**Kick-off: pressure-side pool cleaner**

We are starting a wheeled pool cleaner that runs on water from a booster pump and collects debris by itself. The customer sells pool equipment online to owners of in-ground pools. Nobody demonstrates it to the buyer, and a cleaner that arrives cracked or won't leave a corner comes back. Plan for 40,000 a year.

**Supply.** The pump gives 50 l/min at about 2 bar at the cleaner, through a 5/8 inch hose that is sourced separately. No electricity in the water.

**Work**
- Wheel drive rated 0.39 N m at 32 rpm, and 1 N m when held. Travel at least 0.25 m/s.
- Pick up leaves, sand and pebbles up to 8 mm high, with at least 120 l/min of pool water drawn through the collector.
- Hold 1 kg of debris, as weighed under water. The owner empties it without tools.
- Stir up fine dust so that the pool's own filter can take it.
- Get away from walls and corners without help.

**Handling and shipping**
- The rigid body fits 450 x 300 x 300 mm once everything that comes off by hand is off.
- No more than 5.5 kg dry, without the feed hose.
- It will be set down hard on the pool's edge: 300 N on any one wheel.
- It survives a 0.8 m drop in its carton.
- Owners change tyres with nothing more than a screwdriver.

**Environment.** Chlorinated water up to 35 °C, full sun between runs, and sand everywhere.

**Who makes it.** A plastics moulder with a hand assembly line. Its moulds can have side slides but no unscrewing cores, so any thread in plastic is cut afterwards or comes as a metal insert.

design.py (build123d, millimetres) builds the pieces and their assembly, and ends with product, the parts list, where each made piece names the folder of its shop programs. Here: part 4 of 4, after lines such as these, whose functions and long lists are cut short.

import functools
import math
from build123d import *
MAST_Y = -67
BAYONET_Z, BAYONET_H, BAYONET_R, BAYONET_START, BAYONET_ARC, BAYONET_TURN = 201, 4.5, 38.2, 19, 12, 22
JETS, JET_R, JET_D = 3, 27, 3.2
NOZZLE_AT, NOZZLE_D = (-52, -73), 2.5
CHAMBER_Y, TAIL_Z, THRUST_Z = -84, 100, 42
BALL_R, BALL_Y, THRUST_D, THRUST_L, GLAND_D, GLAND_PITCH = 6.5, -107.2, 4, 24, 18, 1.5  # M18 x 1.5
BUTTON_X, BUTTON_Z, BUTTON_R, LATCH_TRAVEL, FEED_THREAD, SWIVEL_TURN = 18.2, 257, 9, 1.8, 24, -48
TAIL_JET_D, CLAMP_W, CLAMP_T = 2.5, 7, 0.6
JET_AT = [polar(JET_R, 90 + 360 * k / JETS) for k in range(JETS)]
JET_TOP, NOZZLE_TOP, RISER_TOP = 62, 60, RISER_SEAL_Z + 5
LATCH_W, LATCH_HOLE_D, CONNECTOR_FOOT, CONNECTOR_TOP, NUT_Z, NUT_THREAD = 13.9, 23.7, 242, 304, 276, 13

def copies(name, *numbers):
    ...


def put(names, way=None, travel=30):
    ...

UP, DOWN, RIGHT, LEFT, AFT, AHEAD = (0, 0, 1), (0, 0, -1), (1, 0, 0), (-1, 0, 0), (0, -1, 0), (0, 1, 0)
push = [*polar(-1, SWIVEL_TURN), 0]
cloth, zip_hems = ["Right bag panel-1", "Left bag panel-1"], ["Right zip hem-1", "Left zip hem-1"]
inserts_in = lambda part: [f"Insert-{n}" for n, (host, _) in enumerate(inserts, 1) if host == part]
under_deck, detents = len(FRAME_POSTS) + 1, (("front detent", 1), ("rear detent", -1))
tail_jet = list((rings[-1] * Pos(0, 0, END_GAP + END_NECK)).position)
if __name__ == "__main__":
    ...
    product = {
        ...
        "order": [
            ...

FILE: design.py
            {"group": "head", "steps": [
                put("Frame-1"),
                put(inserts_in("Frame-1")[:under_deck], DOWN, 12), put(inserts_in("Frame-1")[under_deck:], UP, 12),
                put("Ballast-1", DOWN), put("Long screw-9", DOWN), put("Ballast-2", UP), put("Long screw-10", UP),
                put("Vacuum tube-1", UP, 100), put(copies("Short screw", 1, 2, 3), UP, 12), {"put": ["Feed seal-1"], "in_place": "opened"},  # the O-ring is stretched over the mast's tip
                put("@gearbox", DOWN, 100), put("@axle 1", DOWN, 60), put("@axle 2", DOWN, 60), put(copies("Long screw", *range(1, 9)), DOWN),
                put(copies("Wheel spacer", 1, 2), RIGHT, 60), put("@tensioner", DOWN, 70), put(copies("Guide pin", 1, 2), DOWN, 50),
                put("@chain drive", RIGHT, 60), put(copies("Roller washer", 1, 2), RIGHT), put(copies("Roller screw", 1, 2), RIGHT), put("End washer-4", RIGHT), put("End screw-4", RIGHT),
                put("Chain guard-1", UP), put("Tapping screw-4", UP), put(copies("Bearing sleeve", 1, 2), RIGHT, 50), put("@wheel 1", RIGHT, 60), put("@wheel 2", RIGHT, 60),
                *(put(copies(part, 1, 2), RIGHT) for part in ("End washer", "End screw", "Hub cap")), put("Hub cap-3", LEFT),
                put("@top", UP, 190), put(copies("Short screw", 4, 5, 6), DOWN, 60),
                put("@manifold", DOWN, 170), put(copies("Short screw", 7, 8, 9), DOWN),
                put("Bottom housing-1", DOWN, 90), put(copies("Short screw", 10, 11, 12), DOWN, 60),
                put("Grille-1", AFT, 120), put("@tail", AFT, 40)]},
            {"group": "neck", "steps": [put("Bag neck-1"), put("Seam tape-1", AFT), put("Neck welt-1", DOWN)]},
            {"group": "bag", "steps": [put("Bag collar-1"), put("@neck", UP, 40), put("Neck ring-1", UP, 90), put("Neck binding-1", UP), put("Right bag panel-1", UP), put("Left bag panel-1", LEFT, 60),
                                       put(zip_hems[0], RIGHT), put(zip_hems[1], LEFT), put("Zip-1", AFT), put("Top binding-1", (0, 0.7, 0.7)), put("Bottom binding-1", DOWN), put("Bag loop-1", UP)]},
            put("Connector-1"), put("Latch spring-1", [-c for c in push]), put("Latch-1", [-c for c in push], 40), put("Keeper pin-1", DOWN, 15), put("Feed nut-1", UP, 40),
            {**put("@head", DOWN, 40), "aside": {part: [LATCH_TRAVEL * c for c in push] for part in ("Latch-1", "Keeper pin-1")}},  # the mast enters the connector while the button is held
            {**put("@bag", UP, 40), "turn": {"at": [0, 0, BAYONET_Z], "axis": UP, "angle": -BAYONET_TURN}},
        ],
        "show": [
            {"move": {"bag": -BAYONET_TURN, "latch": LATCH_TRAVEL}, "seconds": 0.6},
            {"move": {"bag": 0, "latch": 0, "thrust jet.tilt": 10}, "seconds": 0.6},
            {"move": {"left wheel": 360}, "seconds": 4.5, "steady": True},
        ],
        "spec": {
            "grams": 4600,
            "flows": [{"of": "water", "bar": 2, "in": [0, MAST_Y, CONNECTOR_TOP - 3], "out": out, "bore": jet - 0.3}
                      for out, jet in (([*JET_AT[0], JET_TOP - 2], JET_D), ([*NOZZLE_AT, NOZZLE_TOP - 2], NOZZLE_D), ([0, BALL_Y - THRUST_L + 2, THRUST_Z], THRUST_D), (tail_jet, TAIL_JET_D))],
        },
    }
